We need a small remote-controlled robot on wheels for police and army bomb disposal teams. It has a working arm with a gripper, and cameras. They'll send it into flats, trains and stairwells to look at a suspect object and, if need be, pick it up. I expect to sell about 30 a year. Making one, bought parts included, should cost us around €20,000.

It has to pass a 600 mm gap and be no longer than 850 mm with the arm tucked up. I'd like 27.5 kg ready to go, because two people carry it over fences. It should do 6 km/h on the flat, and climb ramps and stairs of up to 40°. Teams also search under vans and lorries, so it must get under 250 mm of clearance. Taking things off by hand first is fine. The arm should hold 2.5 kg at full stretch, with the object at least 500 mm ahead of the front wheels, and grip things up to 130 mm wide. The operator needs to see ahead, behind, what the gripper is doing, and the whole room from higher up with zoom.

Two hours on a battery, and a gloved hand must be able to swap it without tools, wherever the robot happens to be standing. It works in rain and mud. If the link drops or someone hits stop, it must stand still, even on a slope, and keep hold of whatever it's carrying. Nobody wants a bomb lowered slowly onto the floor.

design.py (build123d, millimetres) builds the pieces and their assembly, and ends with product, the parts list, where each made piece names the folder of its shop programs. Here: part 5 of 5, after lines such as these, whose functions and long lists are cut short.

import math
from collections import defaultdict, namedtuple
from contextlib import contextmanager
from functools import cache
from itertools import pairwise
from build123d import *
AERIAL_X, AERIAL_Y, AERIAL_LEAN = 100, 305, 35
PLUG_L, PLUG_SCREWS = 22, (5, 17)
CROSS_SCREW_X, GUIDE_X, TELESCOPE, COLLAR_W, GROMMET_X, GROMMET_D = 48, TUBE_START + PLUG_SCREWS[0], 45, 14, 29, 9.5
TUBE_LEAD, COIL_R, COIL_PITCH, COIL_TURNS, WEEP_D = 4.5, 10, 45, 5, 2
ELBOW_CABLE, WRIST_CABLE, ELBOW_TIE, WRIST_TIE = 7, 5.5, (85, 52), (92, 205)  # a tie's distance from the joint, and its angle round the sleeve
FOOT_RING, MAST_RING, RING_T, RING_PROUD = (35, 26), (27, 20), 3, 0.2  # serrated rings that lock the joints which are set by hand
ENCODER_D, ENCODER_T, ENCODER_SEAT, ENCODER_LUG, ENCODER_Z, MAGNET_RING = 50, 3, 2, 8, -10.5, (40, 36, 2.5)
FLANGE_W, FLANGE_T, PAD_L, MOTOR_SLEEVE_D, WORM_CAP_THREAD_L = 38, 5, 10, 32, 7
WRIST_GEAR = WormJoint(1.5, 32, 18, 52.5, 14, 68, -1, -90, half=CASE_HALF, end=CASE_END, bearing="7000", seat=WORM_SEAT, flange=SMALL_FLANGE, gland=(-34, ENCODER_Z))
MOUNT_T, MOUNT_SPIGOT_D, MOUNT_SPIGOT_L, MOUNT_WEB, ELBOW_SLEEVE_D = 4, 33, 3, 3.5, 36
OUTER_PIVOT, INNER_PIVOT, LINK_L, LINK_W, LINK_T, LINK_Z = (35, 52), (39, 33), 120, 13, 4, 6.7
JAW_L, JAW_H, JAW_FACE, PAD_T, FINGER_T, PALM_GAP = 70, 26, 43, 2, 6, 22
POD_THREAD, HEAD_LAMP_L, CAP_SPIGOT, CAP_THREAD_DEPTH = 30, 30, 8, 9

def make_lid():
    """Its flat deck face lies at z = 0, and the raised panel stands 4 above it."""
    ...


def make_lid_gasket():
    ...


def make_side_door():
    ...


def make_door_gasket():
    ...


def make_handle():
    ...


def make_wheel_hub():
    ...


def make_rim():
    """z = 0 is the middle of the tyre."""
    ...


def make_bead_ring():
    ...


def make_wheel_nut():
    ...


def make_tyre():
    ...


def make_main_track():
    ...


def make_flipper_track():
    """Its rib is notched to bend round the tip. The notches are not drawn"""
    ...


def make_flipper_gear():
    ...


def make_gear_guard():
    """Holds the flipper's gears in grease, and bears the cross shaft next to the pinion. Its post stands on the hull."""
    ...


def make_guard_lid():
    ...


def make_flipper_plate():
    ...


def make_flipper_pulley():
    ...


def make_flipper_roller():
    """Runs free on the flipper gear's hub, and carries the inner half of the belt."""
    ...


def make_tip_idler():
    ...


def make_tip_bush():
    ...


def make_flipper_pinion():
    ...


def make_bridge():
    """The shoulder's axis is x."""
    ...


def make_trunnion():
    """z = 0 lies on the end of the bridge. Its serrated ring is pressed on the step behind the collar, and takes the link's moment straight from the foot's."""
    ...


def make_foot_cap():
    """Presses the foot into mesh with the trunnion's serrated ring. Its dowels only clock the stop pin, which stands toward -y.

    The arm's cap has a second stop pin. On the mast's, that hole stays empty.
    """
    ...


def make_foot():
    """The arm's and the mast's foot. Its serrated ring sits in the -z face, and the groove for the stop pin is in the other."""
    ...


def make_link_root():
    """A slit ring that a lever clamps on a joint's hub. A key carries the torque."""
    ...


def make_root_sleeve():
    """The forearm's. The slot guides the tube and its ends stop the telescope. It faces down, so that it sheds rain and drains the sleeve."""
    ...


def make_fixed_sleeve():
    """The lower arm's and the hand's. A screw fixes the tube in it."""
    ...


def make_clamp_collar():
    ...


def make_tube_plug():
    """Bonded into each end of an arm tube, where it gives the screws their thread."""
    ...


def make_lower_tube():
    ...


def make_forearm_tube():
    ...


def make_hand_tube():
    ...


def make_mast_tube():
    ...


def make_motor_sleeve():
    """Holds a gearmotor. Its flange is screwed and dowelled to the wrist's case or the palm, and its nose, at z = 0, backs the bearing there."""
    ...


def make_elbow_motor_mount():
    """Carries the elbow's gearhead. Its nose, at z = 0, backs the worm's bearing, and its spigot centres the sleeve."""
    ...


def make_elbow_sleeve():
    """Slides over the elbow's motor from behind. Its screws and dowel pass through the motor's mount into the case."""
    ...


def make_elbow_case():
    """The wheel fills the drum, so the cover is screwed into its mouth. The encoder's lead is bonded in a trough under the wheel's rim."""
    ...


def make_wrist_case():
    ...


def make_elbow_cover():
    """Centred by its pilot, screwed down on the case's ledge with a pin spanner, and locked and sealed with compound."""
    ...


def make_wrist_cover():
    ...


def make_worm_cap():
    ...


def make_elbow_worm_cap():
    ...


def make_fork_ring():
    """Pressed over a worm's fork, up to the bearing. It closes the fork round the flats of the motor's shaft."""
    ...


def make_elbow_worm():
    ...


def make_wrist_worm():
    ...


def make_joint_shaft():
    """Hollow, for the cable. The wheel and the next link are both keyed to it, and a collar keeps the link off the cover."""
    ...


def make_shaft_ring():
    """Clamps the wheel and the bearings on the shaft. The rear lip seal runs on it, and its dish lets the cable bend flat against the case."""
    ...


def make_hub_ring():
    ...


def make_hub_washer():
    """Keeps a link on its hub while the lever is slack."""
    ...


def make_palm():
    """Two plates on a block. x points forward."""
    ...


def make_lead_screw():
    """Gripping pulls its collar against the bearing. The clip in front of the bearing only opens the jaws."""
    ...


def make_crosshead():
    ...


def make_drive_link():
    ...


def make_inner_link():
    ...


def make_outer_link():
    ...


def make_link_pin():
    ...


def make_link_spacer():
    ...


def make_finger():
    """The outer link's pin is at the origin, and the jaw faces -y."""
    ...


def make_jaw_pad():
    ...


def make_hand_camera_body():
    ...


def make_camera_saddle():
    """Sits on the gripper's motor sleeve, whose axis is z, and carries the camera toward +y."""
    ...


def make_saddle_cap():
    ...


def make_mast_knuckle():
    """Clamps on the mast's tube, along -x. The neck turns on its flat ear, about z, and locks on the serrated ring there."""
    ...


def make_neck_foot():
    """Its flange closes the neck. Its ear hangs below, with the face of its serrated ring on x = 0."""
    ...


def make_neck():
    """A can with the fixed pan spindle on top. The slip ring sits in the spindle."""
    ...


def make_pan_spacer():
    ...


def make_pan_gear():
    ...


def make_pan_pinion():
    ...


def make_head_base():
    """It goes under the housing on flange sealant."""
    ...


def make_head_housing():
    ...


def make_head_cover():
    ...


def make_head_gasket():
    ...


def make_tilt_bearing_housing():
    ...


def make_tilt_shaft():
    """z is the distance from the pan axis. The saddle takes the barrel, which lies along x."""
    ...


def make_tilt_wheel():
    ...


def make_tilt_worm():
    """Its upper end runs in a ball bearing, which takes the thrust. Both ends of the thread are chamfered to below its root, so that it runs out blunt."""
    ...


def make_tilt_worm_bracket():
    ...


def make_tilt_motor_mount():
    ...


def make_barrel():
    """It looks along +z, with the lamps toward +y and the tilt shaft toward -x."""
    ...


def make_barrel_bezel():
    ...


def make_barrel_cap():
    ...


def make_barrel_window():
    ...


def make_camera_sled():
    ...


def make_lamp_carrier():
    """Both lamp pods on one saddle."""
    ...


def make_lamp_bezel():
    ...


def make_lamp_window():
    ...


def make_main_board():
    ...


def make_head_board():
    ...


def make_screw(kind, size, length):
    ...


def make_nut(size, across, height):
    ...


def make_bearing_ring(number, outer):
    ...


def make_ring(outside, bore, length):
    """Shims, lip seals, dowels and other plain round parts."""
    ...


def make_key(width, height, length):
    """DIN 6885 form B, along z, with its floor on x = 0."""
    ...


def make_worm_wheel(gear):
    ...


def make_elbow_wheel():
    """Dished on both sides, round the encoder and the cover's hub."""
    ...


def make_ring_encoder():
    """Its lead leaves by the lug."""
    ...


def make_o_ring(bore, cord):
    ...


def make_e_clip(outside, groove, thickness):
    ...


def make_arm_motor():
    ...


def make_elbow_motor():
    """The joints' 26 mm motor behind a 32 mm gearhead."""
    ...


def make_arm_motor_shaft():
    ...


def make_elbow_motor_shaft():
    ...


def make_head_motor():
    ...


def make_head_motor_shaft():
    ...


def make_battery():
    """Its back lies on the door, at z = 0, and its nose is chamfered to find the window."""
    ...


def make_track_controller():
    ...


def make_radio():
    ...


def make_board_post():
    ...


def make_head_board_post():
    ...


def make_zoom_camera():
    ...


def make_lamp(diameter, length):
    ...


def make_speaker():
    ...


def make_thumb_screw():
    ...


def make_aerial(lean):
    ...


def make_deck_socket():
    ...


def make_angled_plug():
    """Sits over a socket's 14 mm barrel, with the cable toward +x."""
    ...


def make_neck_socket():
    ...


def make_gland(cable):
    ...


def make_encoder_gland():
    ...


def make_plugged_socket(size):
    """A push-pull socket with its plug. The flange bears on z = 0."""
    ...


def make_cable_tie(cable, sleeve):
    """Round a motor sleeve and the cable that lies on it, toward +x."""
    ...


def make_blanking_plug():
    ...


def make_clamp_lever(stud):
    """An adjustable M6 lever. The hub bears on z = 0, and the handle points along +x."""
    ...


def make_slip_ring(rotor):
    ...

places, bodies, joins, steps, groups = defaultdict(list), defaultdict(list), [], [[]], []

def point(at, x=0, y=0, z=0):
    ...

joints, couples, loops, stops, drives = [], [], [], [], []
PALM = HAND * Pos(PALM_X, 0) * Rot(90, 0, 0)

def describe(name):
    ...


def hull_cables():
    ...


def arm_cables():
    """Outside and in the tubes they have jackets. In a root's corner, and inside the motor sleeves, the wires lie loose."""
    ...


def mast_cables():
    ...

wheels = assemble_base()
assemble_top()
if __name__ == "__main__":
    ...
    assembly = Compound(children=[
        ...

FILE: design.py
        *[at * make_track_controller() for at in places["Track controller"]],  # Track controller
        *[at * make_radio() for at in places["Control radio"]],  # Control radio
        *[at * make_radio() for at in places["Video radio"]],  # Video radio
        *[at * make_board_post() for at in places["Board post"]],  # Board post
        *[at * make_main_board() for at in places["Main board"]],  # Main board
        *[at * make_lid_gasket() for at in places["Lid gasket"]],  # Lid gasket
        *[at * make_lid() for at in places["Lid"]],  # Lid
        *[at * make_ring(7.45, 2.5, 5) for at in places["Lid grommet"]],  # Lid grommet
        *[at * make_deck_socket() for at in places["Deck socket"]],  # Deck socket
        *[at * make_deck_socket() for at in places["Mast deck socket"]],  # Mast deck socket
        *[at * make_aerial(AERIAL_LEAN) for at in places["Aerial"]],  # Aerial
        *[at * make_aerial(0) for at in places["Upright aerial"]],  # Upright aerial
        *[at * make_side_door() for at in places["Side door"]],  # Side door
        *[at * make_door_gasket() for at in places["Door gasket"]],  # Door gasket
        *[at * make_ring(10, 5.3, 1) for at in places["Washer M5"]],  # Washer M5
        *[at * make_handle() for at in places["Handle"]],  # Handle
        *[at * make_screw("Sunk screw", 5, 16) for at in places["Sunk sealing screw M5x16"]],  # Sunk sealing screw M5x16
        *[at * make_nut(4, 7, 3.2) for at in places["Nut M4"]],  # Nut M4
        *[at * make_screw("Button screw", 4, 12) for at in places["Button sealing screw M4x12"]],  # Button sealing screw M4x12
        *[at * make_thumb_screw() for at in places["Thumb screw"]],  # Thumb screw
        *[at * make_battery() for at in places["Battery"]],  # Battery
        *[at * make_main_track() for at in places["Main track"]],  # Main track
        *[at * make_gear_guard() for at in places["Gear guard"]],  # Gear guard
        *[at * make_ring(14, 12.02, 15) for at in places["Plain bush"]],  # Plain bush
        *[at * make_screw("Cap screw", 5, 16) for at in places["Cap screw M5x16"]],  # Cap screw M5x16
        *[at * make_flipper_gear() for at in places["Flipper gear"]],  # Flipper gear
        *[at * make_flipper_pinion() for at in places["Flipper pinion"]],  # Flipper pinion
        *[at * make_guard_lid() for at in places["Guard lid"]],  # Guard lid
        *[at * make_screw("Sunk screw", 2, 6) for at in places["Sunk screw M2x6"]],  # Sunk screw M2x6
        *[at * make_flipper_roller() for at in places["Flipper roller"]],  # Flipper roller
        *[at * make_flipper_plate() for at in places["Flipper plate"]],  # Flipper plate
        *[at * make_tip_bush() for at in places["Tip bush"]],  # Tip bush
        *[at * make_tip_idler() for at in places["Tip idler"]],  # Tip idler
        *[at * make_bearing_ring("625", True) for at in places["Bearing 625 outer"]],  # Bearing 625 outer
        *[at * make_bearing_ring("625", False) for at in places["Bearing 625 inner"]],  # Bearing 625 inner
        *[at * make_flipper_track() for at in places["Flipper track"]],  # Flipper track
        *[at * make_screw("Button screw", 5, 25) for at in places["Button screw M5x25"]],  # Button screw M5x25
        *[at * make_nut(5, 8, 4.7) for at in places["Nut M5"]],  # Nut M5
        *[at * make_screw("Sunk screw", 4, 12) for at in places["Sunk screw M4x12"]],  # Sunk screw M4x12
        *[at * make_key(5, 5, 16) for at in places["Key 5x5x16"]],  # Key 5x5x16
        *[at * make_flipper_pulley() for at in places["Flipper pulley"]],  # Flipper pulley
        *[at * make_wheel_hub() for at in places["Wheel hub"]],  # Wheel hub
        *[at * make_ring(5, 0, 12) for at in places["Dowel 5x12"]],  # Dowel 5x12
        *[at * make_nut(12, 18, 6) for at in places["Axle nut"]],  # Axle nut
        *[at * make_ring(22, 12, 6) for at in places["Lock ring"]],  # Lock ring
        *[at * make_rim() for at in places["Rim"]],  # Rim
        *[at * make_tyre() for at in places["Tyre"]],  # Tyre
        *[at * make_bead_ring() for at in places["Bead ring"]],  # Bead ring
        *[at * make_wheel_nut() for at in places["Wheel nut"]],  # Wheel nut
        *[at * make_link_root() for at in places["Link root"]],  # Link root
        *[at * make_ring(GROMMET_D - 0.05, WRIST_CABLE, 5) for at in places["Grommet 9.5x5.5"]],  # Grommet 9.5x5.5
        *[at * make_root_sleeve() for at in places["Root sleeve"]],  # Root sleeve
        *[at * make_fixed_sleeve() for at in places["Fixed sleeve"]],  # Fixed sleeve
        *[at * make_clamp_collar() for at in places["Clamp collar"]],  # Clamp collar
        *[at * make_screw("Cap screw", 5, 20) for at in places["Cap screw M5x20"]],  # Cap screw M5x20
        *[at * make_crosshead() for at in places["Crosshead"]],  # Crosshead
        *[at * make_drive_link() for at in places["Drive link"]],  # Drive link
        *[at * make_ring(4, 0, 20) for at in places["Dowel 4x20"]],  # Dowel 4x20
        *[at * make_finger() for at in places["Finger"]],  # Finger
        *[at * make_jaw_pad() for at in places["Jaw pad"]],  # Jaw pad
        *[at * make_link_pin() for at in places["Link pin"]],  # Link pin
        *[at * make_link_spacer() for at in places["Link spacer"]],  # Link spacer
        *[at * make_inner_link() for at in places["Inner link"]],  # Inner link
        *[at * make_screw("Button screw", 4, 8) for at in places["Button screw M4x8"]],  # Button screw M4x8
        *[at * make_outer_link() for at in places["Outer link"]],  # Outer link
        *[at * make_palm() for at in places["Palm"]],  # Palm
        *[at * make_lead_screw() for at in places["Lead screw"]],  # Lead screw
        *[at * make_bearing_ring("3000", True) for at in places["Bearing 3000 outer"]],  # Bearing 3000 outer
        *[at * make_bearing_ring("3000", False) for at in places["Bearing 3000 inner"]],  # Bearing 3000 inner
        *[at * make_e_clip(16, 8, 1) for at in places["E-clip 8"]],  # E-clip 8
        *[at * make_ring(12, 4.3, 1) for at in places["Stop washer"]],  # Stop washer
        *[at * make_motor_sleeve() for at in places["Motor sleeve"]],  # Motor sleeve
        *[at * make_arm_motor() for at in places["Grip motor"]],  # Grip motor
        *[at * make_arm_motor_shaft() for at in places["Grip motor shaft"]],  # Grip motor shaft
        *[at * make_screw("Cap screw", 2.5, 10) for at in places["Cap screw M2.5x10"]],  # Cap screw M2.5x10
        *[at * make_o_ring(12, 1) for at in places["O-ring 12x1"]],  # O-ring 12x1
        *[at * make_o_ring(8, 1) for at in places["O-ring 8x1"]],  # O-ring 8x1
        *[at * make_plugged_socket(12) for at in places["Arm socket"]],  # Arm socket
        *[at * make_blanking_plug() for at in places["Blanking plug"]],  # Blanking plug

        *[at * make_hand_camera_body() for at in places["Hand camera body"]],  # Hand camera body
        *[at * make_gland(4) for at in places["Camera gland"]],  # Camera gland
        *[at * make_camera_saddle() for at in places["Camera saddle"]],  # Camera saddle
        *[at * make_screw("Cap screw", 4, 10) for at in places["Cap screw M4x10"]],  # Cap screw M4x10
        *[at * make_saddle_cap() for at in places["Saddle cap"]],  # Saddle cap
        *[at * make_screw("Cap screw", 4, 16) for at in places["Cap screw M4x16"]],  # Cap screw M4x16
        *[at * make_hand_tube() for at in places["Hand tube"]],  # Hand tube
        *[at * make_tube_plug() for at in places["Tube plug"]],  # Tube plug
        *[at * make_ring(11.95, 10, 22) for at in places["Cable liner 12x22"]],  # Cable liner 12x22
        *[at * make_ring(11.95, TUBE_LEAD, PLUG_L) for at in places["Bulkhead seal"]],  # Bulkhead seal
        *[at * make_ring(11.95, 0, PLUG_L) for at in places["Rubber stopper"]],  # Rubber stopper
        *[at * make_screw("Cap screw", 4, 8) for at in places["Cap screw M4x8"]],  # Cap screw M4x8
        *[at * make_ring(GROMMET_D - 0.05, ELBOW_CABLE, 5) for at in places["Grommet 9.5x7"]],  # Grommet 9.5x7
        *[at * make_wrist_case() for at in places["Wrist case"]],  # Wrist case
        *[at * make_ring(37, 30, 4) for at in places["Lip seal 30x37x4"]],  # Lip seal 30x37x4
        *[at * make_bearing_ring("6805", True) for at in places["Bearing 6805 outer"]],  # Bearing 6805 outer
        *[at * make_bearing_ring("6805", False) for at in places["Bearing 6805 inner"]],  # Bearing 6805 inner
        *[at * make_ring_encoder() for at in places["Ring encoder"]],  # Ring encoder
        *[at * make_ring(MAGNET_RING[0], MAGNET_RING[1] + 0.05, MAGNET_RING[2]) for at in places["Ring encoder rotor"]],  # Ring encoder rotor
        *[at * make_encoder_gland() for at in places["Encoder gland"]],  # Encoder gland
        *[at * make_wrist_cover() for at in places["Wrist cover"]],  # Wrist cover
        *[at * make_joint_shaft() for at in places["Joint shaft"]],  # Joint shaft
        *[at * make_ring(28, 25, 1) for at in places["Shim 25x28x1"]],  # Shim 25x28x1
        *[at * make_key(8, 7, 18) for at in places["Key 8x7x18"]],  # Key 8x7x18
        *[at * make_worm_wheel(WRIST_GEAR) for at in places["Wrist wheel"]],  # Wrist wheel
        *[at * make_screw("Sunk screw", 3, 8) for at in places["Sunk screw M3x8"]],  # Sunk screw M3x8
        *[at * make_shaft_ring() for at in places["Shaft ring"]],  # Shaft ring
        *[at * make_ring(11.95, 10, 48) for at in places["Cable liner 12x48"]],  # Cable liner 12x48
        *[at * make_wrist_worm() for at in places["Wrist worm"]],  # Wrist worm
        *[at * make_bearing_ring("7000", True) for at in places["Bearing 7000 outer"]],  # Bearing 7000 outer
        *[at * make_bearing_ring("7000", False) for at in places["Bearing 7000 inner"]],  # Bearing 7000 inner
        *[at * make_fork_ring() for at in places["Fork ring"]],  # Fork ring
        *[at * make_arm_motor() for at in places["Joint motor"]],  # Joint motor
        *[at * make_arm_motor_shaft() for at in places["Joint motor shaft"]],  # Joint motor shaft
        *[at * make_plugged_socket(8) for at in places["Encoder socket"]],  # Encoder socket
        *[at * make_worm_cap() for at in places["Worm cap"]],  # Worm cap
        *[at * make_forearm_tube() for at in places["Forearm tube"]],  # Forearm tube
        *[at * make_clamp_lever(22) for at in places["Arm lever"]],  # Arm lever
        *[at * make_hub_ring() for at in places["Hub ring"]],  # Hub ring
        *[at * make_hub_washer() for at in places["Hub washer"]],  # Hub washer
        *[at * make_ring(23.95, 21, 10) for at in places["Cable liner 24x10"]],  # Cable liner 24x10
        *[at * make_cable_tie(WRIST_CABLE, MOTOR_SLEEVE_D) for at in places["Wrist cable tie"]],  # Wrist cable tie
        *[at * make_foot() for at in places["Foot"]],  # Foot
        *[at * make_ring(*FOOT_RING, RING_T) for at in places["Foot lock ring"]],  # Foot lock ring
        *[at * make_elbow_case() for at in places["Elbow case"]],  # Elbow case
        *[at * make_elbow_cover() for at in places["Elbow cover"]],  # Elbow cover
        *[at * make_elbow_wheel() for at in places["Elbow wheel"]],  # Elbow wheel
        *[at * make_elbow_worm() for at in places["Elbow worm"]],  # Elbow worm
        *[at * make_bearing_ring("7200", True) for at in places["Bearing 7200 outer"]],  # Bearing 7200 outer
        *[at * make_bearing_ring("7200", False) for at in places["Bearing 7200 inner"]],  # Bearing 7200 inner
        *[at * make_ring(3, 0, 12) for at in places["Dowel 3x12"]],  # Dowel 3x12
        *[at * make_elbow_motor_mount() for at in places["Elbow motor mount"]],  # Elbow motor mount
        *[at * make_elbow_motor() for at in places["Elbow motor"]],  # Elbow motor
        *[at * make_elbow_motor_shaft() for at in places["Elbow motor shaft"]],  # Elbow motor shaft
        *[at * make_screw("Cap screw", 3, 8) for at in places["Cap screw M3x8"]],  # Cap screw M3x8
        *[at * make_elbow_sleeve() for at in places["Elbow sleeve"]],  # Elbow sleeve
        *[at * make_elbow_worm_cap() for at in places["Elbow worm cap"]],  # Elbow worm cap
        *[at * make_lower_tube() for at in places["Lower tube"]],  # Lower tube
        *[at * make_cable_tie(ELBOW_CABLE, ELBOW_SLEEVE_D) for at in places["Elbow cable tie"]],  # Elbow cable tie
        *[at * make_zoom_camera() for at in places["Zoom camera"]],  # Zoom camera
        *[at * make_camera_sled() for at in places["Camera sled"]],  # Camera sled
        *[at * make_screw("Cap screw", 3, 10) for at in places["Cap screw M3x10"]],  # Cap screw M3x10
        *[at * make_barrel() for at in places["Barrel"]],  # Barrel
        *[at * make_lamp_carrier() for at in places["Lamp carrier"]],  # Lamp carrier
        *[at * make_screw("Sunk screw", 4, 20) for at in places["Sunk screw M4x20"]],  # Sunk screw M4x20
        *[at * make_ring(4.45, 3.2, 19) for at in places["Cable liner 4.5x19"]],  # Cable liner 4.5x19
        *[at * make_lamp(25.9, HEAD_LAMP_L) for at in places["Head lamp"]],  # Head lamp
        *[at * make_lamp_bezel() for at in places["Lamp bezel"]],  # Lamp bezel
        *[at * make_o_ring(28, 1.5) for at in places["O-ring 28x1.5"]],  # O-ring 28x1.5
        *[at * make_lamp_window() for at in places["Lamp window"]],  # Lamp window
        *[at * make_barrel_bezel() for at in places["Barrel bezel"]],  # Barrel bezel
        *[at * make_o_ring(76, 1.5) for at in places["O-ring 76x1.5"]],  # O-ring 76x1.5
        *[at * make_barrel_window() for at in places["Barrel window"]],  # Barrel window
        *[at * make_barrel_cap() for at in places["Barrel cap"]],  # Barrel cap
        *[at * make_tilt_shaft() for at in places["Tilt shaft"]],  # Tilt shaft
        *[at * make_ring(6.95, 5, 54) for at in places["Cable liner 7x54"]],  # Cable liner 7x54
        *[at * make_tilt_worm_bracket() for at in places["Tilt worm bracket"]],  # Tilt worm bracket
        *[at * make_tilt_motor_mount() for at in places["Tilt motor mount"]],  # Tilt motor mount
        *[at * make_head_motor() for at in places["Tilt motor"]],  # Tilt motor
        *[at * make_head_motor_shaft() for at in places["Tilt motor shaft"]],  # Tilt motor shaft
        *[at * make_screw("Cap screw", 2, 8) for at in places["Cap screw M2x8"]],  # Cap screw M2x8
        *[at * make_tilt_worm() for at in places["Tilt worm"]],  # Tilt worm
        *[at * make_screw("Set screw", 3, 3) for at in places["Set screw M3x3"]],  # Set screw M3x3
        *[at * make_ring(7, 3.2, 0.5) for at in places["Washer M3"]],  # Washer M3
        *[at * make_head_housing() for at in places["Head housing"]],  # Head housing
        *[at * make_head_motor() for at in places["Pan motor"]],  # Pan motor
        *[at * make_head_motor_shaft() for at in places["Pan motor shaft"]],  # Pan motor shaft
        *[at * make_pan_pinion() for at in places["Pan pinion"]],  # Pan pinion
        *[at * make_screw("Set screw", 3, 5) for at in places["Set screw M3x5"]],  # Set screw M3x5
        *[at * make_tilt_bearing_housing() for at in places["Tilt bearing housing"]],  # Tilt bearing housing
        *[at * make_screw("Button screw", 3, 10) for at in places["Button screw M3x10"]],  # Button screw M3x10
        *[at * make_bearing_ring("6802", True) for at in places["Bearing 6802 outer"]],  # Bearing 6802 outer
        *[at * make_bearing_ring("6802", False) for at in places["Bearing 6802 inner"]],  # Bearing 6802 inner
        *[at * make_ring(24, 18, 3) for at in places["Lip seal 18x24x3"]],  # Lip seal 18x24x3
        *[at * make_tilt_wheel() for at in places["Tilt wheel"]],  # Tilt wheel
        *[at * make_key(4, 4, 12) for at in places["Key 4x4x12"]],  # Key 4x4x12
        *[at * make_e_clip(23, 12, 1.3) for at in places["E-clip 12"]],  # E-clip 12
        *[at * make_head_board_post() for at in places["Head board post"]],  # Head board post
        *[at * make_head_board() for at in places["Head board"]],  # Head board
        *[at * make_head_gasket() for at in places["Head gasket"]],  # Head gasket
        *[at * make_head_cover() for at in places["Head cover"]],  # Head cover
        *[at * make_screw("Button screw", 2.5, 8) for at in places["Button screw M2.5x8"]],  # Button screw M2.5x8
        *[at * make_head_base() for at in places["Head base"]],  # Head base
        *[at * make_bearing_ring("6804", True) for at in places["Bearing 6804 outer"]],  # Bearing 6804 outer
        *[at * make_bearing_ring("6804", False) for at in places["Bearing 6804 inner"]],  # Bearing 6804 inner
        *[at * make_ring(32, 24, 4) for at in places["Lip seal 24x32x4"]],  # Lip seal 24x32x4
        *[at * make_pan_spacer() for at in places["Pan spacer"]],  # Pan spacer
        *[at * make_neck() for at in places["Neck"]],  # Neck
        *[at * make_pan_gear() for at in places["Pan gear"]],  # Pan gear
        *[at * make_slip_ring(False) for at in places["Slip ring"]],  # Slip ring
        *[at * make_slip_ring(True) for at in places["Slip ring rotor"]],  # Slip ring rotor
        *[at * make_neck_socket() for at in places["Neck socket"]],  # Neck socket
        *[at * make_screw("Button screw", 2.5, 6) for at in places["Button screw M2.5x6"]],  # Button screw M2.5x6
        *[at * make_neck_foot() for at in places["Neck foot"]],  # Neck foot
        *[at * make_ring(*MAST_RING, RING_T) for at in places["Mast lock ring"]],  # Mast lock ring
        *[at * make_mast_tube() for at in places["Mast tube"]],  # Mast tube
        *[at * make_mast_knuckle() for at in places["Mast knuckle"]],  # Mast knuckle
        *[at * make_ring(4, 0, 16) for at in places["Hard dowel 4x16"]],  # Hard dowel 4x16
        *[at * make_clamp_lever(26) for at in places["Mast lever"]],  # Mast lever
        *[at * make_bridge() for at in places["Bridge"]],  # Bridge
        *[at * make_speaker() for at in places["Speaker"]],  # Speaker
        *[at * make_trunnion() for at in places["Trunnion"]],  # Trunnion
        *[at * make_ring(4, 0, 10) for at in places["Hard dowel 4x10"]],  # Hard dowel 4x10
        *[at * make_ring(6, 0, 32) for at in places["Hard dowel 6x32"]],  # Hard dowel 6x32
        *[at * make_ring(5, 0, 16) for at in places["Hard dowel 5x16"]],  # Hard dowel 5x16
        *[at * make_foot_cap() for at in places["Foot cap"]],  # Foot cap
        *[at * make_screw("Cap screw", 6, 16) for at in places["Cap screw M6x16"]],  # Cap screw M6x16
        *[at * make_ring(4, 0, 10) for at in places["Dowel 4x10"]],  # Dowel 4x10
        *[at * make_angled_plug() for at in places["Deck plug"]],  # Deck plug
        *[at * make_angled_plug() for at in places["Mast deck plug"]],  # Mast deck plug
    ])
    product = {
        "name": "PIAP Scout reconnaissance and bomb disposal robot",
        "yearly": 30,
        "pieces": {name: describe(name) for name in places},
        "bodies": dict(bodies),
        "joins": joins,
        "joints": joints,
        "stops": stops,
        "loops": loops,
        "couples": couples,
        "drives": drives,
        "bends": [["Upright aerial-1", "Mast tube-1"]],
        "tools": [{"on": "Palm-1", "at": point(PALM, OUTER_PIVOT[0] + LINK_L + JAW_L / 2), "payload_kg": 2.5}],
        "rolls": {"along": [0, -1, 0], "wheels": wheels},
        # Rails. 25.2 V, 40 A: battery, fused socket, main relay (50 A; the main switch only feeds its coil), track controller, and straight back to the socket; 15 A of it goes on to the main board.
        #   25.2 V switched, 15 A: behind the main board's 16 A stop relay, for the flipper and arm bridges, the arm's brakes and the track controller's contactor.
        #   12 V switched, 3 A (1.7 A at the bridges' limits): converter U11, behind the stop relay, for the pan, tilt and nose motors alone.
        #   12 V, 3 A (2.3 A used): converter U1, for cameras, lamps, radios and the head's logic. 5 V, 3 A (0.5 A used): converter U2, for the encoders and the 3.3 V regulator.
        #   Each supply that leaves the hull has a resettable fuse: head logic F3 (1.5 A), head motors F9 (2 A), hand camera F4 and fibre reel F5 (0.5 A), arm encoders F6 (0.35 A), arm brakes F7 (0.3 A), stop loop to the reel F8 (0.1 A).
        #   The bridges U6 to U9 are DRV8874 (0.2 ohm, 0.3 hot) on 2 oz ground pours: 2.4 W at the elbow's rated 2.8 A, 1.6 W at the flippers' 2.3 A. They limit and cut their own outputs.
        # Track motors, their Hall encoders and brakes: track controller (2 x 25 A), one 9 mm cable each (3 x 2.5 mm2 and 7 thin cores); it is commanded over CAN from the plug "tracks".
        # Flipper motor and encoder: bridge U6 (limit 2.9 A), plug "flipper". Nose motor and encoder: bridge U10 (limit 0.09 A, which is its gearhead's peak), plug "nose", with the nose camera.
        # Elbow, wrist and grip motors: bridges U7, U8 and U9 (limits 3.2, 1.5 and 2.1 A; the last sets the grip), and Q3 for both brakes; plug "arm", right deck socket.
        #   A 5.5 mm cable goes to the elbow's motor, a 7 mm one through the elbow, and a 5.5 mm one on through the wrist: motor cores of 0.34 mm2, with the encoders' cores and the hand camera's coax.
        # Pan and tilt motors (limit 0.78 A each) and encoders, zoom camera and head lamps: head board, fed with both 12 V rails and CAN from plug "mast", left deck socket and slip ring.
        # Flippers, elbow, wrist and pan have absolute encoders. Tilt, nose camera and jaws find their zero on a stop.
        # Nose lamps and speaker: plug "lamps". Tail camera: plug "tail". Radios: plug "radios". Service socket: plug "fibre", with CAN.
        # The battery is charged outside the robot. Its plug-in contacts lie inside the socket, and are not drawn
        # Stop: the console's button or a lost link opens the radio's (or fibre reel's) contact in the relay's coil, as the watchdog does with Q1; the bridges and the contactor lose power and all brakes close.
        "cables": hull_cables() + arm_cables() + mast_cables(),
        "order": groups + steps[0],
        "show": [
            {"move": {"roll": 300, "left flipper": 50, "elbow": 35, "wrist": -30, "pan": 40, "nose camera": -25}, "seconds": 1.2},
            {"move": {"shoulder": 40, "mast foot": 25, "mast top": -25, "elbow": 22, "wrist": 15, "left flipper": -30, "pan": -15, "tilt": -10}, "seconds": 1.2},
            {"move": {"jaws": -9}, "seconds": 0.8},
            {"move": {"elbow": 95, "wrist": -60, "telescope": 45, "tilt": 60}, "seconds": 1.6},
            {"move": {"roll": 0, "left flipper": 20, "pan": 120, "tilt": 17, "nose camera": 20}, "seconds": 1.2},
        ],
        "spec": {"grams": 27500, "volts": 25.2, "run_hours": 2},
    }
